Hand-over after the visit to an etch and freeze-drying equipment builder

They want a heated capacitance manometer: an absolute vacuum gauge that reads true whatever the gas. Their present gauges drift as process vapours condense in them. They would take 3,000 a year. This is a premium instrument: a stopped tool costs them far more than a gauge.

What they need:
- 0 to 10 Torr, given as 0 to 10 V.
- Sensing end kept above 85 °C, in a room at 15 to 40 °C.
- Chlorine and NF3 reach the gauge. No polymer may touch the gas, and flakes of 0.5 mm or more must not reach the sensing element.
- It must survive a purge line opened on it by mistake: 310 kPa absolute.
- Two alarm levels, each settable anywhere in the range with a screwdriver and a voltmeter with 2.03 mm probe tips. Each switches a changeover contact at 24 V, 0.5 A, and shows its state. Loss of power must read as high pressure.

What it fits:
- A KF16 port, which alone carries it.
- Their cable: a two-row 15-way D-sub socket with 4-40 UNC screws 33.3 mm apart. It supplies ±15 V at no more than 600 mA.
- Ports stand close together, so the gauge must stay within 85 mm diameter and 155 mm from flange face to connector end. Cable and settings must be reached from the end away from the port.
- Under 0.8 kg.
- Technicians lean on it and tug the cable: allow 100 N sideways at the front, and 100 N along the cable.

Our shop is that of any vacuum instrument maker: milling, turning, grinding, laser and electron-beam welding, vacuum brazing, leak testing, clean assembly and board assembly. Outside we have moulders, die casters, sheet-metal and stamping shops, spring makers, ceramics firms, platers, printers and die cutters.

---

**A signal of 22 micrometres**

Ten Torr is 1,333 Pa, which is very little to work with. I choose a stretched foil of hard nickel alloy, 0.05 mm thick, 46 mm free diameter, at 150 MPa tension. Its bow is pa²/4σt = 1,333 × 0.023² / (4 × 150×10⁶ × 0.00005) = 0.0235 mm, a little less with the foil's own stiffness. So 0.1% of full scale is about 0.02 µm of movement, and most of the layout follows from that.

An unstretched plate with the same bow would be about 0.24 mm thick. It would be easier to handle, but a slight buckle left by the weld could be as large as the signal. Tension pulls the foil flat.

The rings and covers round the foil are of nickel alloy 625. In 316L they would outgrow the foil by about 3.2×10⁻⁶ per kelvin. Over 80 K that adds some 76 MPa, half the tension again. The inlet tube, collar and flange are 316L, since they do not hold the foil.

Electrodes on both sides of the foil would give more signal, but one set would sit in chlorine and flakes. I put both on one alumina disc in a sealed vacuum behind the foil: a centre of 22 mm and a ring from 32 to 36 mm. The centre gains more capacitance than the ring, and the difference cancels common drift. The gap is 0.15 mm, so full-scale bow uses about 15% of it.

I don't trust a stack of machined heights to hold 0.15 mm. The spacer ring and its ledge add up to the height of the disc's nose, 3.5 mm, so one laser-cut shim sets the gap and the fitter picks it. The disc's lip rests, through the shim, on three pads. A wave spring presses it down with 560 N. At 310 kPa, pressure over the whole 42 mm opening gives at most 0.31 × 1,385 = 429 N, so the disc stays seated if the spring keeps 77% of its force through the 250 °C bake. For 301 steel that isn't shown: its maker must confirm it or offer a hotter alloy. The foil then lies on the ceramic, and a 1° cone backs its edge. I estimate 630 MPa in the foil at 310 kPa, against a yield of 1,200 MPa.

Two coil springs carry the signal from circular tracks on the disc's back to brazed pins, so disc and cover need no angular setting. A getter keeps the reference room empty, and a copper tube is pinched shut after baking.

**Keeping flakes and vapour off the foil**

The gas first meets a trap with a solid centre wider than the tube's bore. Round it are 240 round holes of 0.4 mm. Slots 0.25 mm wide would stop a grain of 0.5 mm, but a thin flake could slip through them edge-on. The holes pass about 2 litres of gas a second, so the 2 cm³ behind them fill in milliseconds. The gas then runs outward through a 0.5 mm gap under a baffle, for 8 mm or more, before it reaches the foil. Vapour that still sticks does so there. All of this is welded metal.

**An oven that must not push on the capsule**

I set the oven at 100 °C, 15 K above the need. The heater can is turned aluminium, which spreads the heat of a film heater round its wall. Hanging the can on the capsule would be simplest, but a 100 N push at the front would then put 100 × 73.5 mm = 7.4 N·m through the part that holds the foil. Instead the can, boards and case hang on a collar welded to the inlet tube, 1.5 mm short of the capsule. Between can and capsule lies only a soft silicone gasket, squeezed from 1 to 0.8 mm.

Three M3 screws clamp a plastic mounting plate and the can's floor to the collar. Disc springs keep about 330 N on each while the plastic creeps. The can would rock on the collar's edge at 990 N × 22 mm = 21.8 N·m; the push gives 100 × 79 mm = 7.9 N·m. The plate's three feet stand closer in, and it would rock on them at 990 N × 13.4 mm = 13.3 N·m, still over one and a half times the load.

The heater has 62 Ω across the 30 V between the rails: 14.5 W and 0.48 A. That leaves about 0.12 A for the electronics. I estimate 5 to 7 W to hold temperature through 10 mm of foam round the can and 4 to 5 mm at its ends. Brass standoffs between can and boards would pass about 0.5 W/K each and bring the control board close to oven temperature, so they are PEEK. A 128 °C thermal fuse backs up the control.

**Fitting it between neighbouring ports**

With its foam the can is 77.5 mm across. A board beside it with 10 mm of parts, plus two 2.2 mm walls, makes 93.5 mm before any clearance: too wide. So I stack two 65 mm round boards in front of the can. The small sensor board stays inside, next to the pins.

Everything the technician uses is on the front: plug, zero and trip trimmers, a two-colour lamp for each trip, and three test jacks. Factory trimmers, not in the model yet, are to hide behind the face plate. The jack posts screw into two of the three columns that carry the boards, so a tug on the cable doesn't bend a board.

The case is two identical PC-ABS halves from one mould, with shielding paint inside still to be specified. Behind the bezel they widen to 83 mm for the foam. Each has one screw at the rear, sunk in a pocket. In front a bezel snaps over four hooks and holds the face plate. The hooks bend 0.5 mm, about 1.4% strain. At 3,000 a year moulds pay for the case, bezel, caps and mounting plate. Most of the solid round metal parts are turned; the pins are headed from wire and the two tubes sawn from stock. The alumina disc and insulators are pressed, fired and ground. Foil, shims, trap, baffle, face plate and thermal plate are laser cut from sheet. Foam, gasket and labels are die cut. The contact springs are coiled to order. I buy the wave and disc springs, heater, thermistor, getter, connectors, trimmers, lamps, spacers, hot-surface labels and screws.

**Order of work**

1. Braze sleeves, insulators, pins and copper tube into the reference cover; then weld on getter cup, studs and contact springs.
2. Weld tube, collar, flange, trap and baffle to the process side.
3. Stretch a 76 mm foil over the process cover, weld it under the reference ring and trim it to 50 mm.
4. Stack the electrode, weld on the cover, bake, and pinch off.
5. Fit thermal plate and sensor board, then gasket, can, heater and mounting plate. The can's 31 mm floor hole passes the 30 mm flange.
6. Close the lid, add foam and boards, and calibrate.
7. Fit case, face plate and bezel.

**Check against the brief**

- 10 Torr as 10 V: bow and gap suit it; output to be tested.
- Above 85 °C: set to 100 °C; to be tested at 15 °C ambient. The flange and lower tube lie outside the oven, so vapour can still condense there. Unless the buyer heats the port, they need a heating jacket.
- Gas: met within the gauge, where only 316L and nickel alloy touch it. The seal at the port must be free of polymer too.
- Flakes: a flat flake 0.5 mm across can't pass the trap's 0.4 mm round holes at any angle. To be tested.
- 310 kPa: the disc stays seated if its spring survives the bake; foil stress to be tested.
- Alarms: the trimmers divide a 10 V reference, and the relays, not drawn here, are to be rated 1 A at 30 V and to drop to the high-pressure state without power. To be tested.
- KF16, D-sub, 4-40 posts and 2.03 mm probes: met, with a 30 mm flange, posts 33.3 mm apart and 2.05 mm jacks.
- 600 mA: 0.48 A for the heater; the total is to be tested.
- Diameter: met, 83.6 of 85 mm over the screw bosses.
- Length: met, 138.5 of 155 mm to the jack posts.
- Access from the front: met, through 4 mm holes beside the plug.
- Mass: about 0.6 kg estimated; to be weighed.
- 100 N on the cable: met. It puts 50 N on each of two PEEK studs, about 10 MPa of the 60 or so that PEEK bears at 100 °C.
- 100 N sideways: the tube sees 100 × 127 mm = 12.7 N·m, or 92 MPa, under 316L's yield of 170 MPa if the weld is as deep as the wall. The port's clamp sees 13.7 N·m; its seal is to be tested under that. But the case can pivot on its two rear screws, so up to 117 N reaches the panel board's edge and the PEEK columns. Bending singly, each would load its stud with 39 × 19 / 3 = 250 N, or 50 MPa: too near its strength. Work out how much the boards relieve it, or thicken the studs. To be tested.
- 3,000 a year: the processes suit it; not costed.

One trade-off and one hazard remain. The capsule cannot be opened, so a coated one is replaced. And the oven heats the case. Through 6 mm of foam, 8 W would reach about 0.030 m² of case. At 10 W/m²K, and with up to 3.6 W from the boards, its surface would near 40 + 27 + 12 = 79 °C in a 40 °C room: too hot to lean on. About 5 W of the 8 would go through the can's wall, so the foam there is 10 mm, which passes 0.64 as much. The ends keep 4 and 5 mm, because more length gives a side push more leverage. So 5 × 0.64 + 3 = 6.2 W still leaves the oven, and the case of 0.034 m² reaches 40 + (6.2 + 3.6) / (0.034 × 10) = 69 °C. That is close enough to the relays' 85 °C limit to need measuring. Plastic above about 60 °C can burn a hand that rests on it for a minute, so the case carries a hot-surface mark on two opposite sides as well, and its temperature is to be measured in a 40 °C room. Technicians will lean there all the same, so this stays open: to reach 60 °C the oven may lose only 20 × 0.34 − 3.6 = 3.2 W, which takes a better insulator.

design.py (build123d, millimetres) builds the pieces and their assembly, and ends with product, the parts list, where each made piece names the folder of its shop programs. Its other words: bodies: what moves as one, the first standing still; joins: how the copies of a body hold; joints: a tree, each at 0 in the pose drawn; after: joints that move first; holds_by: the pair that keeps a setting, or hand, or load; loose: taken away before the rest moves; order: each copy with the way it comes from, and how far; show: about six seconds of the product at work; stands: false if it is held, hung or bolted down; mounted: what a wall, door or bench holds; yearly: how many are made in a year; spec: the ratings, loads, sizes and flows of such a product; harnesses: wires and cables with their ends, holds and runs, cut to length; fills: oil, gas, sand, potting or vacuum in a vessel, not drawn. Part 1 of 2:

FILE: design.py
"""Capacitance manometer, 10 Torr, heated to 100 C, with two trip points.

Pieces are built along z, which runs from the inlet to the panel; a name that ends in _Z is a station on that axis, from the case's rear edge.
"""
from math import cos, pi, radians, sin, tan

from build123d import *


PLAY, EDGE = 0.1, 0.3
# Case
LENGTH, BAND_R, REAR_R, REAR_FILLET = 91, 41.6, 41.1, 1
BAND_Z, SHOULDER_Z = 47.5, 80.5
GROOVES, GROOVE_Z, GROOVE_PITCH = 9, 49, 3.5
GROOVE_W, GROOVE_DEPTH, GROOVE_END = 0.9, 0.5, 3.2
RECESS_W, RECESS_L, RECESS_DEPTH = 54.5, 16, 0.3
BOSS_Z, BOSS_D, BOSS_TOP, HEAD_POCKET, HEAD_SEAT = 10, 10, 41.8, 8, 36.2
SEAM_DEPTH, SEAM_W = 1, 0.55
KEY_R, KEY_W, KEY_L = 36.8, 1.8, 3.5
LABEL_T, DATE_Z, DATE_TURN = 0.2, 34.5, 10
RATING_LABEL, DATE_LABEL, HOT_LABEL = (78.5, 15, 1.5), (52.5, 24, 0.5), (24, 17, 1.5)  # arc, width, corner
HOT_TURNS = (-45, 135)  # one on each case half
WALL, REAR_DOME, TUBE_HOLE = 2.2, 2.5, 14
NECK_R, NECK_TIP, LAP, LAP_L, BOSS_FOOT = 35.3, 34.7, 1, 70, 33.5
HOOK_PITCH, HOOK_W, HOOK_T, HOOK_SLIT = 49, 6, 0.9, 1.5  # four snap hooks, evenly round the neck
# Bezel and face plate
BEZEL_R, BEZEL_TAPER, BEZEL_EDGE, BEZEL_T = 37.4, 0.3, 1.5, 2.5
BEZEL_FACE, WINDOW_R = (32.2, 35.6), 30.7
BAR_Y, BAR_W, NOTCH_W, NOTCH_L = 22, (1.6, 1.1), 4, 5
BEAD_Z, BEAD_H, BEAD_LAND, BEAD_LEAD, BEAD_BACK = 87.2, 0.6, 0.4, 1.6, 0.35  # a short snap bead at each hook
FACE_D, FACE_T = 70.4, 0.91
ACCESS_D, LAMP_HOLE, POST_HOLE = 4, 5.1, 6
ROW_Y, ROW_X, ROW_PITCH = 18.7, -4.3, 7.5
JACK_Y, JACK_PITCH = -5, 12.5
ZERO_AT = (-19, ROW_Y)
TRIPS = [(ROW_X + k * ROW_PITCH, ROW_Y) for k in (0, 2)]
LAMPS = [(ROW_X + k * ROW_PITCH, ROW_Y) for k in (1, 3)]
JACKS = [(k * JACK_PITCH, JACK_Y) for k in (-1, 0, 1)]
# DA-15 plug to IEC 60807-3, with 4-40 UNC jack posts
DSUB_Y, DSUB_H, DSUB_FLANGE, PIN_PITCH, ROW_GAP = -17, 6.3, (39.2, 12.5, 0.8), 2.77, 2.84
SHELL, SHELL_H, SHELL_T = (26.1, 9.2, 3), 5.9, 0.4
POST_PITCH, POST_AF, POST_H, POST_THREAD, POST_LEAD = 33.32, 4.76, 5, 2.845, 0.635
CAP_WALL, CAP_H, CAP_SIDE, CAP_LIP = 1.3, 8, 1, 1.6
RIB_PITCH, RIB_R, RIB_LEAD = 7, (0.3, 0.6), 0.8  # grip ribs in the dust cap
# Inlet: KF16 flange to ISO 2861 on half-inch tube
KF_D, KF_RIM, KF_ANGLE, KF_RECESS, KF_DEPTH = 30, 3, 15, 17.2, 2.5
KF_HUB, KF_L, KF_Z = 16, 10, -46
TUBE_D, TUBE_WALL, SOCKET_D, SOCKET_L = 12.7, 1.6, 12.8, 4
FLANGE_CAP_H, CAP_BEAD, CAP_BEAD_ARC = 6, 0.3, 15
COLLAR_D, COLLAR_T, COLLAR_GAP, COLLAR_EDGE = 45, 4, 1.5, 0.5
# Sensor capsule, process side
CAPSULE_D, FREE_D, LEDGE_D, BASE_T, FOIL_T = 50, 46, 42, 9, 0.05
FOIL_BLANK_D = 76  # with a margin for the stretching ring
SCREEN_T, FOIL_ROOM, BAFFLE_GAP = 0.3, 0.7, 0.5
BAFFLE_D, TAB_W, PASSAGE_D, SECTORS = 37.5, 2.5, 39.5, 6
TRAP_D, WELL_D, WELL_DEPTH = 25, 22, 3.2
HOLE_RADII, HOLES, HOLE_D = (7.3, 8.3, 9.3, 10.3), 60, 0.4  # round, so that no flat flake of 0.5 slips through edge-on
# Sensor capsule, electrode stack
GAP, ELECTRODE_T, EDGE_CONE = 0.15, 0.01, 1
RING_BORE, LEDGE_H, ROOM_H = 46, 1.5, 10.5
STACK_D, SPACER_H, PAD_H, PAD_W = 45.8, 2, 0.5, 6
DISC_D, DISC_H, LIP_T = 40.5, 8, 2.5
CENTRE_D, ANNULUS, MOAT_W, MOAT_DEPTH = 22, (32, 36), 1, 0.5
TRACK_RADII, TRACK_W, VIA_D = (7, 12.5), 3.5, 1
WAVE_D, WAVE_T, WAVE_H, WAVE_PRELOAD = (39.5, 45.4), 1.52, 2, 0.4
# Sensor capsule, reference cover
COVER_D, COVER_RIM, COVER_BOSS, COVER_T = 48, 2.5, 43, 4
SEAT_DEPTH, VENT_D, BRAZE_GAP, STUD_R, STUD_L = 2.5, 2, 0.06, 19, 6
FEEDS = [(-TRACK_RADII[0], 0), (TRACK_RADII[1], 0)]
SLEEVE_D, SLEEVE_BORE, SLEEVE_RIM, SLEEVE_H, SLEEVE_MOUTH, SLEEVE_LEDGE = 6, 4.5, 7.5, 5, 3.7, 0.5
INSULATOR_D, INSULATOR_BORE, INSULATOR_H = 4.4, 1.3, 5.5
PIN_D, PIN_HEAD, PIN_HEAD_H, PIN_L, PIN_TAIL = 1.2, 2.2, 0.5, 18, 2
COIL_D, COIL_WIRE = 1.7, 0.2
GETTER_AT, GETTER = (0, 12), (6.8, 5.8)
CUP_D, CUP_BORE, CUP_H, CUP_ROOF = 9, 7, 8, 1
EXHAUST_AT, EXHAUST_D, EXHAUST_WALL, EXHAUST_L = (0, -9), 3.2, 0.6, 9.5
PINCH_FROM, PINCH_L = 4.5, 2
# Oven
MOUNT_Z, MOUNT_D, MOUNT_T, MOUNT_RIM = 4, 66, 2.5, 6
LUG_W, LUG_L, INSERT_D, INSERT_L = 9, 8.5, 5, 6
PILLAR_D, BOLT_R, PASS_D = 7.5, 19.5, 31
CAN_Z, CAN_D, CAN_BORE, CAN_FLOOR, CAN_H = 10.5, 57, 53, 1.5, 49.5
FOOT_D, FOOT_BORE, FOOT_H = 49, 45.2, 4.5
LID_D, LID_T, LID_HOLE, LID_TAP = 54.4, 5, 2.7, 5
GASKET_T, GASKET_SQUEEZE, SPREADER_D, SPREADER_T = 1, 0.2, 52, 1.9
DISC_SPRING, LOCK_WASHER = (8, 3.2, 0.55), (5.6, 3.1, 1)  # outside, bore, fitted height
NTC_AT, NTC_D, NTC_L, CABLE_AT, CABLE_HOLE = (10, -18), 2.4, 4, (-17, 0), 13
HEATER_Z, HEATER_W, HEATER_T, HEATER_ARC, PATCH = 18, 25, 0.25, 345, (3, 7, 14)
FLOOR_FOAM, FLOOR_FOAM_D, WRAP_T, WRAP_ARC = 4, 49, 10, 342
LID_FOAM, FOAM_HOLES = 5, (7.5, 11.5)
# Boards
BOARD_T, SENSOR_D, BOARD_D, BOARD_HOLE, FEED_HOLE = 1.6, 50, 65, 3.2, 1.5
HEX_AF, M3_HOLE, M4_HOLE = 5.5, 3.4, 4.5
SENSOR_SPACER, BOARD_SPACER, SPACER_THREAD, POST_STUD = 8, 10, 6, 13
STANDOFF_AF, STANDOFF_H, STANDOFF_THREAD, COLUMN_Y = 6, 7, 5, 23.8
CABLE_NOTCH, HEATER_NOTCH = (-14, 10), (26.5, 7)  # x of the root, width
SPAN_AT, LINEARITY_AT, COARSE_AT = (-9.5, -25.5), (9.5, -25.5), (-19, 9)  # factory trimmers, behind the face plate
HEADER_AT, HEADER_BASE, HEADER_PIN, STRIP_H, GRID = (0, 29), 2.5, 5, 7, 2.54
TAIL_D, TAIL_L, LEG_D, LEG_PITCH, LEAD_HOLE = 0.6, 2.8, 0.5, 1.6, 0.9
HEADER_POST, PLUG_HOLE = 0.64, 1.1
FINGER_W, FINGER_T, FINGER_FOOT, FINGER_R, FINGER_ANGLES, FINGER_AT = 2.5, 0.15, 3, 29.5, (120, 270), (0, -25.3)
CASE_LEAF, PANEL_LEAF = [(4.1, 4.5), (3.3, 5.7)], [(1.5, 3), (-3.5, 8), (-4.7, 7)]  # corners of the fingers that earth case and face plate
TRIMMER, TRIMMER_OFFSET, TRIMMER_HEAD = (4.5, 7, 6.7), -1.8, (2.8, 1.4)
HOLDER_D, HOLDER_H, LAMP_LIFT, JACK_H, PROBE_D = 4.8, 7.8, 2.4, 6.7, 2.05

RECESS_Z = GROOVE_Z + 5 * GROOVE_PITCH
TUBE_BORE = TUBE_D - 2 * TUBE_WALL
COLLAR_Z = CAN_Z + CAN_FLOOR
BASE_Z = COLLAR_Z + COLLAR_T + COLLAR_GAP
GASKET_Z = BASE_Z - GASKET_T + GASKET_SQUEEZE
LUG_H = BOSS_Z - MOUNT_Z + LUG_W / 2
TUBE_Z = KF_Z + KF_L - SOCKET_L
TUBE_L = BASE_Z + SOCKET_L - TUBE_Z
FOIL_Z = BASE_Z + BASE_T
BAFFLE_DEPTH = FOIL_ROOM + SCREEN_T
TRAP_DEPTH = BAFFLE_DEPTH + BAFFLE_GAP + SCREEN_T
BASE_STEPS = [(FREE_D, FOIL_ROOM), (LEDGE_D, BAFFLE_DEPTH), (PASSAGE_D, BAFFLE_DEPTH + BAFFLE_GAP),
              (TRAP_D + 2 * PLAY, TRAP_DEPTH), (WELL_D, WELL_DEPTH)]
KF_CONE = KF_RIM + (KF_D - KF_HUB) / 2 * tan(radians(KF_ANGLE))
RING_Z = FOIL_Z + FOIL_T
NOSE_H = LEDGE_H + SPACER_H  # so the lower shim alone sets the gap
SHIM_T = GAP + ELECTRODE_T  # nominal: the fitter picks both shims to suit the stack
DISC_Z = RING_Z + SHIM_T
LOCK_Z = DISC_Z + NOSE_H + LIP_T + SHIM_T
RING_H = ROOM_H + COVER_RIM
COVER_Z = RING_Z + ROOM_H
LOCK_H = COVER_Z - WAVE_H - LOCK_Z  # so the wave spring sits at its working height
TOP_Z = COVER_Z + COVER_T
COIL_Z = DISC_Z + DISC_H - MOAT_DEPTH
INSULATOR_Z = COVER_Z + SLEEVE_LEDGE
MESH_T = CUP_H - CUP_ROOF - GETTER[1]
SENSOR_Z = TOP_Z + SPREADER_T + SENSOR_SPACER
OVEN_Z = CAN_Z + CAN_H
WRAP_R, WRAP_L = CAN_D / 2 + HEATER_T, CAN_H - FOOT_H + LID_FOAM
CONTROL_Z = OVEN_Z + STANDOFF_H
PANEL_Z = CONTROL_Z + BOARD_T + BOARD_SPACER
FACE_Z = LENGTH - BEZEL_T - FACE_T


def polar(r, angle):
    return r * cos(radians(angle)), r * sin(radians(angle))


THIRDS = (30, 150, 270)
STUDS = [polar(STUD_R, a) for a in THIRDS]
BOLTS = [polar(BOLT_R, a - 30) for a in THIRDS]
POSTS = [(k * POST_PITCH / 2, DSUB_Y) for k in (-1, 1)]
COLUMNS = [(0, COLUMN_Y), *POSTS]  # standoffs and spacers in line, two of them under the jack posts: the cable's forces bend no board
# Leads of the parts that stand on the boards, from pin 1 on
DSUB_PINS = [((k - 3.5) * PIN_PITCH, ROW_GAP / 2) for k in range(8)] + [((k - 3) * PIN_PITCH, -ROW_GAP / 2) for k in range(7)]
TRIMMER_PINS = [(0, TRIMMER_OFFSET + k * GRID) for k in (-1, 0, 1)]
LAMP_PINS = [(0, k * LEG_PITCH) for k in (-1, 0, 1)]
HEADER_PINS = [((k - 3) * GRID, 0) for k in range(7)]
JACK_PINS = [polar(1.9, a) for a in THIRDS]
WIRE_PINS = [(0, (3 - k) * LEG_PITCH) for k in range(7)]
NTC_PINS = [(k * LEG_PITCH / 2, 0) for k in (-1, 1)]
UP = (Align.CENTER, Align.CENTER, Align.MIN)


def rod(d, z0, z1, mode=Mode.ADD):
    with Locations((0, 0, z0)):
        Cylinder(d / 2, z1 - z0, align=UP, mode=mode)


def bore(d, z0, z1, at=((0, 0),)):
    with Locations(*at):
        rod(d, z0, z1, Mode.SUBTRACT)


def tails(pins):
    with Locations(*pins):
        rod(TAIL_D, -TAIL_L, 0)


def radial(r, angle, z):
    """A place on a wall, with its z pointing outward."""
    return Rot(0, 0, angle) * Location((r, 0, z), (0, 90, 0))


def washer(d, hole, t):
    with BuildPart() as p:
        rod(d, 0, t)
        bore(hole, 0, t)
    return p.part


def wrap(r, t, length, arc, middle):
    """Sheet that lies round a radius r, over arc degrees about the direction middle."""
    with BuildPart() as p:
        with BuildSketch(Plane.XZ.rotated((0, 0, middle - arc / 2))):
            with Locations((r, 0)):
                Rectangle(t, length, align=Align.MIN)
        revolve(axis=Axis.Z, revolution_arc=arc)
    return p.part


def d_shape(grow):
    """The plug's shell with its 10 degree flanks, grown all round."""
    w, h, r = SHELL
    with BuildSketch() as s:
        Trapezoid(w - 2 * r, h - 2 * r, 80, rotation=180)
        offset(amount=r + grow)
    return s.sketch


# Case and panel

def bead(r):
    """The snap between hooks and bezel: a 20 degree lead-in, a land and a 60 degree back. About 20 N on and 110 N off, at 1.4% strain."""
    return (r, BEAD_Z - BEAD_LAND - BEAD_LEAD), (r - BEAD_H, BEAD_Z - BEAD_LAND), (r - BEAD_H, BEAD_Z), (r, BEAD_Z + BEAD_BACK)


def keep_at_hooks():
    Box(HOOK_PITCH + HOOK_W, 3 * BAND_R, 2 * LENGTH, mode=Mode.INTERSECT)
    Box(HOOK_PITCH - HOOK_W, 3 * BAND_R, 2 * LENGTH, mode=Mode.SUBTRACT)


def make_case_half():
    inner, arm, tip = REAR_R - WALL, NECK_R - BEAD_H, LENGTH - BEZEL_T - 2 * PLAY
    ledge = BOARD_D / 2 + PLAY
    with BuildPart() as grooves:
        with BuildSketch(Plane.XZ):
            with Locations(*[(BAND_R - GROOVE_DEPTH / 2, GROOVE_Z + k * GROOVE_PITCH) for k in range(GROOVES)]):
                Trapezoid(GROOVE_W, GROOVE_DEPTH, 70, rotation=90)
        revolve(axis=Axis.Z, revolution_arc=180)
        Box(3 * BAND_R, 2 * GROOVE_END, 2 * LENGTH, mode=Mode.SUBTRACT)
        with Locations((0, 0, RECESS_Z)):
            Box(RECESS_W - 1, 3 * BAND_R, 5 * GROOVE_PITCH, mode=Mode.SUBTRACT)
    with BuildPart() as recess:
        with BuildSketch(Plane.XZ):
            with Locations((0, RECESS_Z)):
                RectangleRounded(RECESS_W, RECESS_L, 0.5)
        extrude(amount=-2 * BAND_R)
        bore(2 * (BAND_R - RECESS_DEPTH), 0, LENGTH)
    with BuildPart() as hooks:
        with BuildSketch(Plane.XZ):
            Polygon((arm + EDGE, SHOULDER_Z), (arm, SHOULDER_Z + EDGE), *bead(NECK_R)[2:], (NECK_R, tip - EDGE), (NECK_R - EDGE / 2, tip),
                    (arm - HOOK_T, tip), (arm - HOOK_T, SHOULDER_Z), align=None)
        revolve(axis=Axis.Z, revolution_arc=180)
        keep_at_hooks()
    with BuildPart() as p:
        with BuildSketch(Plane.XZ) as wall:  # inside the shoulder a ledge closes round the panel board's edge
            Polygon((TUBE_HOLE / 2, -REAR_DOME), (REAR_R, 0), (REAR_R, BAND_Z - EDGE), (BAND_R, BAND_Z), (BAND_R, SHOULDER_Z - EDGE),
                    (BAND_R - EDGE, SHOULDER_Z), (NECK_R, SHOULDER_Z), (NECK_R, SHOULDER_Z + KEY_L), (NECK_TIP, FACE_Z),
                    (NECK_R - WALL, FACE_Z), (NECK_R - WALL, SHOULDER_Z), (ledge, PANEL_Z + BOARD_T), (ledge, PANEL_Z),
                    (inner, SHOULDER_Z - WALL), (inner, WALL), (TUBE_HOLE / 2, WALL - REAR_DOME), align=None)
            fillet([v for v in wall.vertices() if v.X > TUBE_HOLE and v.Y < BOSS_Z], REAR_FILLET)
        revolve(axis=Axis.Z, revolution_arc=180)
        add([grooves.part, recess.part], mode=Mode.SUBTRACT)
        with Locations((0, 0, SHOULDER_Z)), GridLocations(HOOK_PITCH, 0, 2, 1):
            Box(HOOK_W + 2 * HOOK_SLIT, 3 * BAND_R, LENGTH, align=UP, mode=Mode.SUBTRACT)
        add(hooks.part)
        with Locations(radial(0, 90, BOSS_Z)):
            rod(BOSS_D, BOSS_FOOT, BOSS_TOP)
            fillet(p.edges().filter_by(GeomType.CIRCLE).sort_by(Axis.Y)[-1], EDGE)
            bore(HEAD_POCKET, HEAD_SEAT, BOSS_TOP)
            bore(M4_HOLE, BOSS_FOOT, HEAD_SEAT)
        with BuildSketch():  # vee along the seam, and a flat with 1 degree of draft beside it
            Polygon((BAND_R - SEAM_DEPTH, 0), (BAND_R, 0), (BAND_R, SEAM_W), align=None)
            with Locations((BAND_R - PLAY, 0)):
                Rectangle(1, 2 * GROOVE_END, rotation=1, align=Align.MIN)
            mirror(about=Plane.YZ)
        extrude(amount=SHOULDER_Z, both=True, mode=Mode.SUBTRACT)
        with Locations(*[(k * NECK_R, KEY_W / 2, SHOULDER_Z) for k in (-1, 1)]):  # keys for the bezel's notches
            Box(2 * (KEY_R - NECK_R), KEY_W, KEY_L, align=UP)
        with Locations((inner + LAP / 2, -LAP / 2, SHOULDER_Z / 2)):  # tongue and rebate
            Box(LAP, LAP, LAP_L)
        with Locations((-inner, 0, SHOULDER_Z / 2)):
            Box(2 * (LAP + PLAY), 2 * (LAP + 2 * PLAY), LAP_L + 4 * PLAY, mode=Mode.SUBTRACT)
    return p.part


def make_bezel(moulded=False):
    """As moulded, the four beads run on to the face ring as pads with no undercut; their catches are then turned in."""
    skirt, back = NECK_R + PLAY, LENGTH - BEZEL_T
    catch = [(skirt - BEAD_H, back), (skirt, back)] if moulded else bead(skirt)[2:]
    with BuildPart() as beads:
        with BuildSketch(Plane.XZ):
            Polygon(*bead(skirt)[:2], *catch, (skirt + 1, BEAD_Z), align=None)
        revolve(axis=Axis.Z)
        keep_at_hooks()
    with BuildPart() as p:
        with BuildSketch(Plane.XZ):
            Polygon((skirt + PLAY, SHOULDER_Z + PLAY), (BEZEL_R, SHOULDER_Z + PLAY), (BEZEL_R - BEZEL_TAPER, LENGTH - BEZEL_EDGE), (BEZEL_FACE[1], LENGTH),
                    (BEZEL_FACE[0], LENGTH), (WINDOW_R, back + 2 * EDGE), (WINDOW_R, back), (skirt - PLAY / 2, back), align=None)
        revolve(axis=Axis.Z)
        add(beads.part)
        with BuildSketch(Plane.YZ):  # crossbar
            foot, top = BAR_W
            Polygon((BAR_Y - foot / 2, back), (BAR_Y + foot / 2, back), (BAR_Y + top / 2, LENGTH), (BAR_Y - top / 2, LENGTH), align=None)
        extrude(amount=(BEZEL_FACE[0] ** 2 - BAR_Y ** 2) ** 0.5 + 1, both=True)
        with BuildSketch(Plane.YZ):
            with Locations((0, SHOULDER_Z)):
                RectangleRounded(NOTCH_W, 2 * NOTCH_L, 1)
        extrude(amount=BEZEL_R, both=True, mode=Mode.SUBTRACT)
    return p.part


def make_face_plate():
    with BuildPart() as p:
        with BuildSketch() as s:
            Circle(FACE_D / 2)
            # the bezel's bore centres the plate, and the hooks stand in its notches with room to spring inward
            with GridLocations(HOOK_PITCH - BEAD_H, 0, 2, 1):
                Rectangle(HOOK_W + BEAD_H + 4 * PLAY, FACE_D, mode=Mode.SUBTRACT)
            Circle(BOARD_D / 2)
            fillet([v for v in s.vertices() if abs(v.Y) > HOOK_W], EDGE)
            with Locations((0, DSUB_Y)):
                add(d_shape(0.3), mode=Mode.SUBTRACT)
                SlotCenterToCenter(POST_PITCH, POST_HOLE, mode=Mode.SUBTRACT)
        extrude(amount=FACE_T)
        bore(ACCESS_D, 0, FACE_T, [ZERO_AT, *TRIPS, *JACKS])
        bore(LAMP_HOLE, 0, FACE_T, LAMPS)
    return p.part


def label(r, arc, width, corner):
    with BuildPart() as p:
        add(wrap(r, LABEL_T, width, arc, 90))
        fillet(p.edges().sort_by(SortBy.LENGTH)[:4], corner)
    return p.part


def make_rating_label():
    return label(BAND_R - RECESS_DEPTH, *RATING_LABEL)


def make_date_label():
    return label(REAR_R, *DATE_LABEL)


def make_hot_label():
    return label(REAR_R, *HOT_LABEL)


def make_dust_cap():
    depth = CAP_H - CAP_WALL
    with BuildPart() as p:
        extrude(d_shape(CAP_SIDE), depth, taper=-1)
        extrude(d_shape(1.5 * PLAY), depth, taper=0.6, mode=Mode.SUBTRACT)
        with GridLocations(RIB_PITCH, SHELL[1] + 2 * RIB_R[0], 3, 2):  # past its lead-in each rib presses 0.3 along the shell
            Cone(*RIB_R, RIB_LEAD, align=UP)
            rod(2 * RIB_R[1], RIB_LEAD, depth)
        with BuildSketch(Plane.XY.offset(depth)):  # the top stands out as a lip to pull by
            add(d_shape(CAP_LIP))
        extrude(amount=CAP_WALL, taper=1)
        fillet(p.edges().group_by(Axis.Z)[-1], EDGE)
    return p.part


def make_flange_cap():
    r = KF_D / 2
    with BuildPart() as p:
        with BuildSketch(Plane.XZ):
            Polygon((0, -CAP_WALL), (r + CAP_WALL / 2, -CAP_WALL), (r + CAP_WALL - PLAY, -CAP_WALL / 2), (r + CAP_WALL, FLANGE_CAP_H),
                    (r + EDGE, FLANGE_CAP_H), (r + 1.5 * PLAY, 0), (0, 0), align=None)
        revolve(axis=Axis.Z)
        for angle in THIRDS:  # three short beads with a 25 degree back
            with BuildSketch(Plane.XZ.rotated((0, 0, angle))):
                Polygon((r + EDGE, KF_RIM - 0.6), (r + EDGE, FLANGE_CAP_H - EDGE), (r - CAP_BEAD, KF_RIM + 0.7), align=None)
            revolve(axis=Axis.Z, revolution_arc=CAP_BEAD_ARC)
    return p.part


# Inlet and process side

def make_flange():
    with BuildPart() as p:
        with BuildSketch(Plane.XZ):
            Polygon((0, 0), (KF_D / 2, 0), (KF_D / 2, KF_RIM), (KF_HUB / 2, KF_CONE), (KF_HUB / 2, KF_L), (0, KF_L), align=None)
        revolve(axis=Axis.Z)
        bore(KF_RECESS, 0, KF_DEPTH)
        bore(TUBE_BORE, 0, KF_L)
        bore(SOCKET_D, KF_L - SOCKET_L, KF_L)
    return p.part


def make_inlet_tube():
    return washer(TUBE_D, TUBE_BORE, TUBE_L)


def make_collar():
    with BuildPart() as p:  # oven, boards and case hang on the tube by this collar, so that their forces pass the capsule by
        rod(COLLAR_D, 0, COLLAR_T)
        chamfer(p.edges().group_by(Axis.Z)[0], COLLAR_EDGE)
        bore(SOCKET_D, 0, COLLAR_T)
        bore(3, 0, COLLAR_T, BOLTS)
    return p.part


def make_process_cover():
    with BuildPart() as p:
        rod(CAPSULE_D, 0, BASE_T)
        for d, depth in BASE_STEPS:
            bore(d, BASE_T - depth, BASE_T)
        bore(TUBE_BORE, 0, BASE_T)
        bore(SOCKET_D, 0, SOCKET_L)
    return p.part


def make_particle_trap():
    with BuildPart() as p:
        with BuildSketch():
            Circle(TRAP_D / 2)
            for r in HOLE_RADII:
                with PolarLocations(r, HOLES):
                    Circle(HOLE_D / 2, mode=Mode.SUBTRACT)
        extrude(amount=SCREEN_T)
    return p.part


def make_baffle():
    with BuildPart() as p:
        with BuildSketch():
            with PolarLocations(BAFFLE_D / 2, SECTORS):
                Rectangle(LEDGE_D - BAFFLE_D, TAB_W)
            Circle(BAFFLE_D / 2)
            Circle(LEDGE_D / 2 - PLAY, mode=Mode.INTERSECT)
        extrude(amount=SCREEN_T)
    return p.part


def make_diaphragm(d=CAPSULE_D):
    with BuildPart() as p:  # hard-rolled foil (yield 1200 MPa), stretched to 150 MPa, welded and trimmed: it bows 0.022 at 10 Torr
        rod(d, 0, FOIL_T)
    return p.part


# Reference side

def make_reference_ring():
    with BuildPart() as p:
        rod(CAPSULE_D, 0, RING_H)
        bore(LEDGE_D, 0, LEDGE_H)
        bore(RING_BORE, LEDGE_H, RING_H)
        bore(COVER_D, ROOM_H, RING_H)
        # at overload the foil's edge lies on this cone, which halves its stress: 630 MPa at 310 kPa
        Cone(FREE_D / 2, 0, FREE_D / 2 * tan(radians(EDGE_CONE)), align=UP, mode=Mode.SUBTRACT)
    return p.part


def make_spacer_ring():
    with BuildPart() as p:
        rod(STACK_D, 0, SPACER_H - PAD_H)
        with PolarLocations(LEDGE_D / 2, 3):
            Box(PAD_W, PAD_W, SPACER_H, align=UP)
        rod(STACK_D, 0, SPACER_H, Mode.INTERSECT)
        chamfer(p.edges().group_by(Axis.Z)[0], EDGE)  # clears the radius in the ledge's corner
        bore(LEDGE_D, 0, SPACER_H)
    return p.part


def make_shim():
    return washer(STACK_D, LEDGE_D, SHIM_T)


def make_electrode_disc(stock=0):
    (inner, outer), via = TRACK_RADII, sum(ANNULUS) / 4
    with BuildPart() as p:
        rod(DISC_D + 2 * stock, -stock, DISC_H)
        rod(STACK_D + 2 * stock, NOSE_H - stock, NOSE_H + LIP_T + stock)
        with BuildSketch(Plane.XZ):  # moats bound the two electrodes: 27 pF each, with their tracks and edge fields
            with Locations(*[(d / 2, 0) for d in (CENTRE_D + MOAT_W, ANNULUS[0] - MOAT_W, ANNULUS[1] + MOAT_W)]):
                Rectangle(MOAT_W, 2 * MOAT_DEPTH)
            with Locations(*[(r, DISC_H) for r in TRACK_RADII]):  # metallised tracks: the contact springs find them at any angle of disc and cover
                Rectangle(TRACK_W, 2 * MOAT_DEPTH)
        revolve(axis=Axis.Z, mode=Mode.SUBTRACT)
        with BuildSketch(Plane.XY.offset(DISC_H)):  # spur from the outer track to the ring electrode's via
            with Locations((0, (outer + via) / 2)):
                SlotCenterToCenter(via - outer, 2 * VIA_D, rotation=90)
        extrude(amount=-MOAT_DEPTH, mode=Mode.SUBTRACT)
        bore(VIA_D, -stock, DISC_H, [(0, inner), (0, via)])
    return p.part


def make_locking_ring():
    return washer(STACK_D, LEDGE_D, LOCK_H)


def make_wave_spring():
    rise = WAVE_H + WAVE_PRELOAD - WAVE_T
    with BuildPart() as p:  # troughs over the spacer ring's pads; its 560 N outweigh the foil's 320 N at 310 kPa
        for start in (0, 180):
            rims = [Edge.make_spline([Vector(*polar(d / 2, a), rise * sin(radians(1.5 * a)) ** 2) for a in range(start, start + 181, 10)])
                    for d in WAVE_D]
            add(Solid.extrude(Face.make_surface_from_curves(*rims), (0, 0, WAVE_T)))
    return p.part


def make_reference_cover():
    with BuildPart() as p:
        rod(COVER_D - BRAZE_GAP, 0, COVER_RIM)
        chamfer(p.edges().group_by(Axis.Z)[0], EDGE)  # clears the radius in the seat's corner
        rod(COVER_BOSS, 0, COVER_T)
        bore(SLEEVE_D, 0, COVER_T, FEEDS)
        bore(VENT_D, 0, COVER_T, [GETTER_AT, EXHAUST_AT])
        bore(CUP_D, COVER_T - SEAT_DEPTH, COVER_T, [GETTER_AT])
        bore(EXHAUST_D + PLAY, COVER_T - SEAT_DEPTH, COVER_T, [EXHAUST_AT])
    return p.part


def make_feedthrough_sleeve():
    with BuildPart() as p:
        rod(SLEEVE_D - BRAZE_GAP, 0, COVER_T)
        rod(SLEEVE_RIM, COVER_T, SLEEVE_H)
        bore(SLEEVE_MOUTH, 0, SLEEVE_LEDGE)
        bore(SLEEVE_BORE, SLEEVE_LEDGE, SLEEVE_H)
    return p.part


def make_feedthrough_insulator(stock=0):
    with BuildPart() as p:
        rod(INSULATOR_D + 2 * stock, 0, INSULATOR_H)
        bore(INSULATOR_BORE - 2 * stock, 0, INSULATOR_H)
    return p.part


def make_feedthrough_pin():
    seat = PIN_TAIL + INSULATOR_H
    with BuildPart() as p:  # the head rests on the insulator for the braze; the tail below it guides the contact spring
        rod(PIN_D, 0, PIN_L)
        rod(PIN_HEAD, seat, seat + PIN_HEAD_H)
    return p.part


def make_contact_spring():
    return washer(COIL_D, COIL_D - 2 * COIL_WIRE, INSULATOR_Z - COIL_Z)


def make_getter_cup():
    with BuildPart() as p:
        rod(CUP_D - BRAZE_GAP, 0, CUP_H)
        bore(CUP_BORE, 0, CUP_H - CUP_ROOF)
    return p.part


def make_getter_mesh():
    with BuildPart() as p:  # presses the pill against the cup's roof, and keeps its grit from the vent
        rod(CUP_BORE, 0, MESH_T)
    return p.part


def make_getter():
    with BuildPart() as p:
        rod(GETTER[0], 0, GETTER[1])
    return p.part


def make_evacuation_tube():
    r, flat, top = EXHAUST_D / 2, pi * (EXHAUST_D - EXHAUST_WALL) / 4 + EXHAUST_WALL, EXHAUST_L - PINCH_L
    with BuildPart() as p:
        rod(EXHAUST_D, 0, PINCH_FROM)
        bore(EXHAUST_D - 2 * EXHAUST_WALL, 0, PINCH_FROM)
        for less, thin, mode in ((0, EXHAUST_WALL, Mode.ADD), (EXHAUST_WALL, 0.05, Mode.SUBTRACT)):
            with BuildSketch(Plane.XY.offset(PINCH_FROM)):
                Circle(r - less)
            with BuildSketch(Plane.XY.offset(top)):
                Ellipse(flat - less, thin)
            loft(mode=mode)
        with BuildSketch(Plane.XY.offset(top)):  # cold-welded pinch
            Ellipse(flat, EXHAUST_WALL)
        extrude(amount=PINCH_L)
    return p.part


# Oven

def make_mounting_plate():
    with BuildPart() as p:
        with BuildSketch():
            Circle(MOUNT_D / 2)
        extrude(amount=MOUNT_RIM, taper=1)
        with BuildSketch(Plane.XY.offset(MOUNT_RIM)):
            Circle(MOUNT_D / 2 - MOUNT_T)
        extrude(amount=MOUNT_T - MOUNT_RIM, taper=1, mode=Mode.SUBTRACT)
        with BuildSketch():
            with Locations(*BOLTS):
                Circle(PILLAR_D / 2)
        extrude(amount=CAN_Z - MOUNT_Z, taper=1)
        with GridLocations(0, 2 * BOSS_FOOT - LUG_L, 1, 2):  # lugs for the case screws' inserts
            Box(LUG_W, LUG_L, LUG_H, align=UP)
        bore(INSERT_D, -INSERT_L - 1, 0, [radial(BOSS_FOOT, a, BOSS_Z - MOUNT_Z) for a in (90, 270)])
        with BuildSketch():
            with Locations(*BOLTS):
                Circle(M3_HOLE / 2 - PLAY)
        extrude(amount=CAN_Z - MOUNT_Z, taper=-1, mode=Mode.SUBTRACT)
        bore(PASS_D, 0, MOUNT_T)
    return p.part


def make_heater_can():
    with BuildPart() as p:
        rod(FOOT_D, 0, FOOT_H)
        rod(CAN_D, FOOT_H, CAN_H)
        bore(FOOT_BORE, CAN_FLOOR, CAN_H)  # centres on the collar
        bore(CAN_BORE, GASKET_Z - CAN_Z, CAN_H)
        bore(LID_D, CAN_H - LID_T, CAN_H)
        bore(PASS_D, 0, CAN_FLOOR)
        bore(M3_HOLE, 0, CAN_FLOOR, BOLTS)
        bore(LID_HOLE, -3, 0, [radial(CAN_D / 2, a, CAN_H - LID_T / 2) for a in THIRDS])
    return p.part


def make_can_lid():
    with BuildPart() as p:
        rod(LID_D - PLAY, 0, LID_T)
        chamfer(p.edges().group_by(Axis.Z)[0], EDGE)
        bore(CABLE_HOLE, 0, LID_T, [CABLE_AT])
        bore(3, 0, LID_T, COLUMNS)
        with Locations(*[radial(LID_D / 2, a, LID_T / 2) for a in THIRDS]):
            bore(2.5, -LID_TAP, 0)
            bore(2.05, -LID_TAP - 1.5, 0)
    return p.part


def make_thermal_gasket():
    return washer(SPREADER_D, FOOT_BORE, GASKET_T)


def make_thermal_plate():
    with BuildPart() as p:
        rod(SPREADER_D, 0, SPREADER_T)
        bore(M4_HOLE, 0, SPREADER_T, STUDS)  # room for the weld beads
        for d, places in ((SLEEVE_RIM + 1.5, FEEDS), (CUP_D + 3, [GETTER_AT]), (2 * EXHAUST_D, [EXHAUST_AT]), (NTC_D + PLAY, [NTC_AT])):
            bore(d, 0, SPREADER_T, places)
    return p.part


def make_heater():
    with BuildPart() as p:
        with Locations((CAN_D / 2 + PATCH[0] / 2 - 0.5, 0, HEATER_W - PATCH[2])):  # patch over the lead joints and the thermal fuse
            Box(*PATCH, align=UP)
        bore(CAN_D, 0, HEATER_W)
        add(wrap(CAN_D / 2, HEATER_T, HEATER_W, HEATER_ARC, 0))
    return p.part


def make_thermistor():
    with BuildPart() as p:
        rod(NTC_D, 0, NTC_L)
        with Locations(*NTC_PINS):
            rod(LEG_D, NTC_L, SENSOR_Z - TOP_Z + TAIL_L)
    return p.part


def make_floor_foam():
    with BuildPart() as p:
        with BuildSketch():
            Circle(FLOOR_FOAM_D / 2)
            Circle(TUBE_D / 2 + 1, mode=Mode.SUBTRACT)
            with PolarLocations(FLOOR_FOAM_D / 2, 3):
                SlotCenterToCenter(FLOOR_FOAM_D - 2 * BOLT_R, PILLAR_D, mode=Mode.SUBTRACT)
            Rectangle(FLOOR_FOAM_D, PILLAR_D, align=(Align.MIN, Align.CENTER), mode=Mode.SUBTRACT)  # slit that slips over the tube
        extrude(amount=FLOOR_FOAM)
    return p.part


def make_wrap_foam():
    return wrap(WRAP_R, WRAP_T, WRAP_L, WRAP_ARC, 180)  # the heater's leads run in its open seam


def make_lid_foam():
    with BuildPart() as p:
        with BuildSketch():
            Circle(WRAP_R)
            for x, y in COLUMNS:  # notches, open to the rim
                SlotCenterPoint((1.2 * x, 1.2 * y), (x, y), FOAM_HOLES[0], mode=Mode.SUBTRACT)
        extrude(amount=LID_FOAM)
        bore(FOAM_HOLES[1], 0, LID_FOAM, [CABLE_AT])
    return p.part


# Boards and what stands on them

def lead_holes(pins, *places, d=LEAD_HOLE):
    with Locations(*places):
        bore(d, 0, BOARD_T, pins)


def make_sensor_board():
    with BuildPart() as p:
        rod(SENSOR_D, 0, BOARD_T)
        bore(BOARD_HOLE, 0, BOARD_T, STUDS)
        bore(FEED_HOLE, 0, BOARD_T, FEEDS)
        lead_holes(NTC_PINS, NTC_AT)
        lead_holes(WIRE_PINS, CABLE_AT)
    return p.part


def make_control_board():
    with BuildPart() as p:
        with BuildSketch():
            Circle(BOARD_D / 2)
            for side, (x, w) in ((-1, CABLE_NOTCH), (1, HEATER_NOTCH)):
                with Locations((x + side * BOARD_D / 4, 0)):
                    RectangleRounded(BOARD_D / 2, w, 1.5, mode=Mode.SUBTRACT)
        extrude(amount=BOARD_T)
        bore(BOARD_HOLE, 0, BOARD_T, COLUMNS)
        lead_holes(TRIMMER_PINS, ZERO_AT)
        lead_holes(HEADER_PINS, HEADER_AT, d=PLUG_HOLE)
    return p.part


def make_panel_board():
    with BuildPart() as p:
        rod(BOARD_D, 0, BOARD_T)
        bore(BOARD_HOLE, 0, BOARD_T, COLUMNS)
        bore(ACCESS_D, 0, BOARD_T, [ZERO_AT, SPAN_AT, LINEARITY_AT, COARSE_AT])
        lead_holes(DSUB_PINS, (0, DSUB_Y), d=PLUG_HOLE)
        lead_holes(TRIMMER_PINS, *TRIPS)
        lead_holes(LAMP_PINS, *LAMPS)
        lead_holes(JACK_PINS, *JACKS)
        lead_holes(HEADER_PINS, HEADER_AT, d=PLUG_HOLE)
    return p.part


def make_d_sub_plug():
    w, h, t = DSUB_FLANGE
    with BuildPart() as p:
        extrude(d_shape(0), DSUB_H + SHELL_H)
        with BuildSketch(Plane.XY.offset(DSUB_H)):
            RectangleRounded(w, h, 1)
        extrude(amount=-t)
        with BuildSketch(Plane.XY.offset(DSUB_H)):
            add(d_shape(-SHELL_T))
        extrude(amount=SHELL_H, mode=Mode.SUBTRACT)
        with Locations(*DSUB_PINS):
            rod(1, DSUB_H, DSUB_H + SHELL_H - 0.6)
        tails(DSUB_PINS)
        with GridLocations(POST_PITCH, 0, 2, 1):  # riveted spacers, which the jack posts pass through
            rod(5.5, 0, DSUB_H)
            bore(BOARD_HOLE, 0, DSUB_H)
    return p.part


def hex_post(af, h, thread, deep, stud=0):
    with BuildPart() as p:
        rod(af / cos(pi / 6), 0, h)
        chamfer(p.edges().filter_by(GeomType.CIRCLE), EDGE)
        with BuildSketch():
            RegularPolygon(af / 2, 6, major_radius=False, rotation=30)
        extrude(amount=h, mode=Mode.INTERSECT)
        bore(thread, h - deep, h)
        if stud:
            rod(3, -stud, 0)
    return p.part


def make_trimmer():
    with BuildPart() as p:
        with Locations((0, TRIMMER_OFFSET)):
            Box(*TRIMMER, align=UP)
        tails(TRIMMER_PINS)
        bore(1.55, 2, TRIMMER[2])
    return p.part


def make_trimmer_screw():
    d, h = TRIMMER_HEAD
    with BuildPart() as p:
        rod(1.5, 2, TRIMMER[2])
        rod(d, TRIMMER[2], TRIMMER[2] + h)
        with Locations((0, 0, TRIMMER[2] + h)):
            Box(d, 0.5, h, rotation=(0, 0, 60), mode=Mode.SUBTRACT)
    return p.part


def make_lamp():
    with BuildPart() as p:
        rod(3, LAMP_LIFT, LAMP_LIFT + 5.2)
        fillet(p.edges().sort_by(Axis.Z)[-1], 1.4)
        rod(3.8, LAMP_LIFT, LAMP_LIFT + 1)
        with Locations(*LAMP_PINS):
            rod(LEG_D, -TAIL_L, LAMP_LIFT)
    return p.part


def make_lamp_holder():
    with BuildPart() as p:
        rod(HOLDER_D, 0, HOLDER_H)
        bore(3.9, LAMP_LIFT, HOLDER_H)
        bore(TAIL_D, 0, LAMP_LIFT, LAMP_PINS)
    return p.part


def make_test_jack():
    with BuildPart() as p:
        rod(HOLDER_D, 0, JACK_H)
        bore(PROBE_D, 1, JACK_H)
        tails(JACK_PINS)
    return p.part


def make_header():
    with BuildPart() as p:
        Box(len(HEADER_PINS) * GRID, GRID, HEADER_BASE, align=UP)
        with Locations((0, 0, -TAIL_L)), Locations(*HEADER_PINS):
            Box(HEADER_POST, HEADER_POST, TAIL_L + HEADER_BASE + HEADER_PIN, align=UP)
    return p.part


def make_header_socket():
    with BuildPart() as p:
        Box(len(HEADER_PINS) * GRID, GRID, STRIP_H, align=UP)
        tails(HEADER_PINS)
        with Locations((0, 0, 1.5)), Locations(*HEADER_PINS):
            Box(HEADER_POST, HEADER_POST, STRIP_H, align=UP, mode=Mode.SUBTRACT)
    return p.part


def earth_finger(leaf):
    """A spring contact on its solder foot, drawn free: it reaches 0.4 into what it presses on."""
    with BuildPart() as p:
        with BuildSketch(Plane.XZ):
            with BuildLine():
                FilletPolyline((-FINGER_FOOT / 2, 0), (FINGER_FOOT / 2, 0), *leaf, radius=0.6)
                offset(amount=FINGER_T, side=Side.LEFT)
            make_face()
        extrude(amount=FINGER_W / 2, both=True)
    return p.part


def make_insert():
    with BuildPart() as p:
        rod(INSERT_D, -INSERT_L, 0)
        bore(4, -INSERT_L, 0)
    return p.part


def make_stud():
    with BuildPart() as p:
        rod(3, 0, STUD_L)
    return p.part


def button_screw(d, length):
    head, high, key = {2.5: (4.7, 1.4, 1.5), 3: (5.7, 1.65, 2), 4: (7.6, 2.2, 2.5)}[d]  # ISO 7380
    with BuildPart() as p:
        rod(head, 0, high)
        fillet(p.edges().sort_by(Axis.Z)[-1], 0.85 * high)
        rod(d, -length, 0)
        with BuildSketch(Plane.XY.offset(high)):
            RegularPolygon(key / 2, 6, major_radius=False)
        extrude(amount=-0.6 * high, mode=Mode.SUBTRACT)
    return p.part


POSE = Location((0, LENGTH, BOSS_TOP), (90, 0, 0))
FRONT, REAR = [0, -1, 0], [0, 1, 0]
CONTROL_TOP, PANEL_TOP = CONTROL_Z + BOARD_T, PANEL_Z + BOARD_T


def at(z, xy=(0, 0), turn=0, flip=False):
    return POSE * Location((*xy, z), (180 * flip, 0, turn))


def point(z, xy=(0, 0)):
    return list(at(z, xy).position)


def outward(angle):
    x, z = polar(1, angle)
    return [x, 0, z]

if __name__ == "__main__":
    case_half, shim, trimmer, trimmer_screw = make_case_half(), make_shim(), make_trimmer(), make_trimmer_screw()
    trimmers = [at(CONTROL_TOP, ZERO_AT), *[at(PANEL_TOP, xy) for xy in TRIPS]]
    assembly = Compound(children=[
        at(BASE_Z) * make_process_cover(),  # Process cover-1
        at(TUBE_Z) * make_inlet_tube(),  # Inlet tube-1
        at(COLLAR_Z) * make_collar(),  # Collar-1
        at(KF_Z) * make_flange(),  # Flange-1
        at(FOIL_Z - TRAP_DEPTH) * make_particle_trap(),  # Particle trap-1
        at(FOIL_Z - BAFFLE_DEPTH) * make_baffle(),  # Baffle-1
        at(FOIL_Z) * make_diaphragm(),  # Diaphragm-1
        at(RING_Z) * make_reference_ring(),  # Reference ring-1
        at(RING_Z + LEDGE_H) * make_spacer_ring(),  # Spacer ring-1
        *[at(z) * shim for z in (RING_Z + NOSE_H, LOCK_Z - SHIM_T)],  # Shim
        at(DISC_Z) * make_electrode_disc(),  # Electrode disc-1
        at(LOCK_Z) * make_locking_ring(),  # Locking ring-1
        at(LOCK_Z + LOCK_H - WAVE_PRELOAD / 2) * make_wave_spring(),  # Wave spring-1
        *[at(COIL_Z, xy) * make_contact_spring() for xy in FEEDS],  # Contact spring
        at(COVER_Z) * make_reference_cover(),  # Reference cover-1
        *[at(COVER_Z, xy) * make_feedthrough_sleeve() for xy in FEEDS],  # Feedthrough sleeve
        *[at(INSULATOR_Z, xy) * make_feedthrough_insulator() for xy in FEEDS],  # Feedthrough insulator
        *[at(INSULATOR_Z - PIN_TAIL, xy) * make_feedthrough_pin() for xy in FEEDS],  # Feedthrough pin
        at(TOP_Z - SEAT_DEPTH, EXHAUST_AT) * make_evacuation_tube(),  # Evacuation tube-1
        at(TOP_Z - SEAT_DEPTH, GETTER_AT) * make_getter_mesh(),  # Getter mesh-1
        at(TOP_Z - SEAT_DEPTH + MESH_T, GETTER_AT) * make_getter(),  # Getter-1
        at(TOP_Z - SEAT_DEPTH, GETTER_AT) * make_getter_cup(),  # Getter cup-1
        *[at(TOP_Z, xy) * make_stud() for xy in STUDS],  # Stud
        at(GASKET_Z) * make_thermal_gasket(),  # Thermal gasket-1
        at(CAN_Z) * make_heater_can(),  # Heater can-1
        at(HEATER_Z) * make_heater(),  # Heater-1
        at(CAN_Z - FLOOR_FOAM) * make_floor_foam(),  # Floor foam-1
        at(MOUNT_Z) * make_mounting_plate(),  # Mounting plate-1
        *[POSE * radial(BOSS_FOOT, a, BOSS_Z) * make_insert() for a in (90, 270)],  # Insert
        *[at(MOUNT_Z, xy, flip=True) * washer(*DISC_SPRING) for xy in BOLTS],  # Disc spring
        *[at(MOUNT_Z - DISC_SPRING[2], xy, flip=True) * button_screw(3, 12) for xy in BOLTS],  # Capsule screw
        at(TOP_Z) * make_thermal_plate(),  # Thermal plate-1
        at(TOP_Z, NTC_AT) * make_thermistor(),  # Thermistor-1
        *[at(TOP_Z + SPREADER_T, xy) * hex_post(HEX_AF, SENSOR_SPACER, 3, SENSOR_SPACER) for xy in STUDS],  # Sensor spacer
        at(SENSOR_Z) * make_sensor_board(),  # Sensor board-1
        *[at(SENSOR_Z + BOARD_T, xy) * button_screw(3, 5) for xy in STUDS],  # Sensor screw
        at(OVEN_Z - LID_T) * make_can_lid(),  # Can lid-1
        *[POSE * radial(CAN_D / 2, a, OVEN_Z - LID_T / 2) * button_screw(2.5, 5) for a in THIRDS],  # Lid screw
        at(OVEN_Z) * make_lid_foam(),  # Lid foam-1
        at(CAN_Z + FOOT_H) * make_wrap_foam(),  # Wrap foam-1
        *[at(OVEN_Z, xy) * hex_post(STANDOFF_AF, STANDOFF_H, 3, STANDOFF_THREAD, STANDOFF_THREAD) for xy in COLUMNS],  # Standoff
        at(CONTROL_Z) * make_control_board(),  # Control board-1
        at(CONTROL_TOP, HEADER_AT) * make_header(),  # Header-1
        *[at(CONTROL_TOP, xy) * hex_post(HEX_AF, BOARD_SPACER, 3, SPACER_THREAD, SPACER_THREAD) for xy in COLUMNS],  # Board spacer
        at(PANEL_TOP, COLUMNS[0]) * button_screw(3, 6),  # Board screw-1
        at(PANEL_Z) * make_panel_board(),  # Panel board-1
        at(PANEL_Z, HEADER_AT, flip=True) * make_header_socket(),  # Header socket-1
        at(PANEL_TOP, (0, DSUB_Y)) * make_d_sub_plug(),  # D-sub plug-1
        *[place * trimmer for place in trimmers],  # Trimmer
        *[place * trimmer_screw for place in trimmers],  # Trimmer screw
        *[at(PANEL_TOP, xy) * make_lamp_holder() for xy in LAMPS],  # Holder
        *[at(PANEL_TOP, xy) * make_lamp() for xy in LAMPS],  # LED
        *[at(PANEL_TOP, xy) * make_test_jack() for xy in JACKS],  # Test jack
        *[at(PANEL_TOP, polar(FINGER_R, a), a) * earth_finger(CASE_LEAF) for a in FINGER_ANGLES],  # Case finger
        at(PANEL_TOP, FINGER_AT) * earth_finger(PANEL_LEAF),  # Panel finger-1
        *[at(0, turn=a) * case_half for a in (0, 180)],  # Case half
        *[POSE * radial(HEAD_SEAT, a, BOSS_Z) * button_screw(4, 8) for a in (90, 270)],  # Case screw
        at(FACE_Z) * make_face_plate(),  # Face plate-1
        at(0) * make_bezel(),  # Bezel-1
        *[at(PANEL_TOP + DSUB_H, xy) * washer(*LOCK_WASHER) for xy in POSTS],  # Lock washer
        *[at(PANEL_TOP + DSUB_H + LOCK_WASHER[2], xy) * hex_post(POST_AF, POST_H, POST_THREAD, POST_H - 0.8, POST_STUD) for xy in POSTS],  # Jack post
        at(RECESS_Z - RATING_LABEL[1] / 2) * make_rating_label(),  # Rating label-1
        at(DATE_Z - DATE_LABEL[1] / 2, turn=DATE_TURN) * make_date_label(),  # Date label-1
        *[at(DATE_Z - HOT_LABEL[1] / 2, turn=a) * make_hot_label() for a in HOT_TURNS],  # Hot label
        at(FACE_Z + FACE_T, (0, DSUB_Y)) * make_dust_cap(),  # Dust cap-1
        at(KF_Z) * make_flange_cap(),  # Flange cap-1
    ])


def made(name, material, finish, **more):
    return {name: {"folder": name.lower().replace(" ", "_"), "material": material, "finish": finish, **more}}


def bought(name, what, material, finish, **more):
    return {name: {"bought": what, "material": material, "finish": finish, **more}}


def thread(male, z0, z1, xy=(0, 0), d=3, pitch=0.5):
    return {"male": male, "d": d, "pitch": pitch, "from": [*xy, z0], "to": [*xy, z1]}


def put(name, *numbers, way=FRONT, travel=40):
    return {"put": [f"{name}-{n}" for n in numbers] or [name], "from": way, "travel": travel}


ALLOY, KOVAR, ALUMINA = "nickel alloy 625", "nickel alloy Kovar", "ceramic Al2O3"
POT, UNC = "cermet trimmer 10k, 12 turns, worm drive, top adjust", {"d": POST_THREAD, "pitch": POST_LEAD}
SETTINGS = {"zero": (1, CONTROL_TOP, ZERO_AT), "trip A": (2, PANEL_TOP, TRIPS[0]), "trip B": (3, PANEL_TOP, TRIPS[1])}
SENSOR_WIRES = {"+15V": "red", "-15V": "blue", "GND": "black", "EXC": "orange", "SIG": "white", "NTC": "violet", "CHASSIS": "green"}
HEADER_NETS, HEATER_OHMS = "+15V -15V GND VREF OUT GND CHASSIS", 62
LEADS_AT = (CAN_D / 2 + PATCH[0] / 2, 0)

product = {
    "name": "Heated capacitance manometer with two trip points",
    "yearly": 3000,
    "pieces": {
        **made("Process cover", ALLOY, "stainless steel"),
        **made("Inlet tube", "stainless steel 316L", "stainless steel"),
        **made("Collar", "stainless steel 316L", "stainless steel"),
        **made("Flange", "stainless steel 316L", "stainless steel"),
        **made("Particle trap", ALLOY, "stainless steel"),
        **made("Baffle", ALLOY, "stainless steel"),
        **made("Diaphragm", ALLOY, "stainless steel"),
        **made("Reference ring", ALLOY, "stainless steel"),
        **made("Spacer ring", ALLOY, "stainless steel"),
        **made("Shim", ALLOY, "stainless steel"),
        **made("Electrode disc", ALUMINA, "white ceramic"),
        **made("Locking ring", ALLOY, "stainless steel"),
        **made("Contact spring", "stainless steel 304", "stainless steel"),
        **made("Reference cover", ALLOY, "stainless steel"),
        **made("Feedthrough sleeve", KOVAR, "stainless steel"),
        **made("Feedthrough insulator", ALUMINA, "white ceramic"),
        **made("Feedthrough pin", KOVAR, "stainless steel"),
        **made("Evacuation tube", "copper OFHC", "copper", set=True),  # without the length to the pump, which the pinch cuts off
        **made("Getter cup", ALLOY, "stainless steel"),
        **made("Thermal gasket", "silicone", "grey rubber"),  # a soft, heat-conducting grade
        **made("Heater can", "aluminium 6061-T6", "aluminium"),
        **made("Can lid", "aluminium 6061-T6", "aluminium"),
        **made("Thermal plate", "aluminium 5052-H32", "aluminium"),
        **made("Mounting plate", "PBT-GF30 V0", "black plastic"),
        # all three of melamine foam, good for 150 C
        **made("Floor foam", "foam", "#4a4a4a foam"),
        **made("Wrap foam", "foam", "#4a4a4a foam"),
        **made("Lid foam", "foam", "#4a4a4a foam"),
        **made("Sensor board", "FR4", "green plastic"),
        **made("Control board", "FR4", "green plastic"),
        **made("Panel board", "FR4", "black plastic"),
        **made("Case half", "PC-ABS V0", "#979b98 plastic"),
        **made("Bezel", "PC-ABS V0", "#4f2427 plastic"),
        **made("Face plate", "aluminium 5052-H32", "#9a9d9b paint"),
        **made("Rating label", "polyester film", "#bcc0b8 plastic"),
        **made("Date label", "polyester film", "#eeefdf plastic"),
        **made("Dust cap", "LDPE", "black plastic", flexible=True),
        **made("Flange cap", "LDPE", "#c01818 plastic", flexible=True),
        **bought("Wave spring", "wave spring 45.4 x 39.5 x 1.52, 3 waves, free height 2.7, 560 N at 2", "stainless spring steel 301", "stainless steel", flexible=True),
        **bought("Disc spring", "disc spring 8 x 3.2 x 0.5, free height 0.7, 330 N at 0.55", "stainless spring steel 301", "stainless steel"),
        **bought("Lock washer", "spring lock washer DIN 7980 size 3", "stainless spring steel 301", "stainless steel"),
        **bought("Getter", "non-evaporable getter pill 6.8 x 5.8, sintered Ti-Zr-V", "titanium grade 2", "dark grey steel"),
        **bought("Getter mesh", "pad of compressed fine wire mesh 7 x 1.5, squeezed to 1.2", "stainless steel 316L", "stainless steel", grams=0.1),
        **bought("Stud", "weld stud M3x6, flangeless", "stainless steel 304", "stainless steel", threads=[thread(True, 0, STUD_L)]),
        **bought("Heater", "polyimide film heater 30 V 14.5 W with thermal fuse 128 C, silicone adhesive", "polyimide film", "#b8651b plastic", flexible=True, grams=3),
        **bought("Thermistor", "NTC thermistor 100k, B 3950, glass bead 2.4", "glass", "black plastic"),
        **bought("Sensor spacer", "hex spacer M3x8 female-female", "stainless steel 303", "stainless steel", threads=[thread(False, 0, SENSOR_SPACER)]),
        **bought("Board spacer", "hex spacer M3x10 male-female", "brass C360", "brass",
                 threads=[thread(True, 0, -SPACER_THREAD), thread(False, BOARD_SPACER - SPACER_THREAD, BOARD_SPACER)]),
        **bought("Standoff", "insulating hex spacer M3x7 male-female", "PEEK", "#c9bb9c plastic",
                 threads=[thread(True, 0, -STANDOFF_THREAD), thread(False, STANDOFF_H - STANDOFF_THREAD, STANDOFF_H)]),
        **bought("Case finger", "surface-mount shield finger 2.5 wide, side contact, gold plated", "beryllium copper", "brass", flexible=True),
        **bought("Panel finger", "surface-mount shield finger 2.5 wide, 7.8 high, tin plated", "beryllium copper", "zinc steel", flexible=True),
        **bought("Header", "pin header 1x7, 2.54 pitch, 3 A", "PBT-GF30", "black plastic"),
        **bought("Header socket", "socket strip 1x7, 2.54 pitch, 3 A", "PBT-GF30", "black plastic"),
        **bought("D-sub plug", "D-sub DA-15 male, vertical, with riveted spacers", "steel DC01", "zinc steel", grams=9),
        **bought("Jack post", "D-sub jack post 4-40 UNC, stud M3x13", "stainless steel 303", "stainless steel",
                 threads=[thread(True, 0, -POST_STUD), thread(False, 0.8, POST_H, **UNC)]),
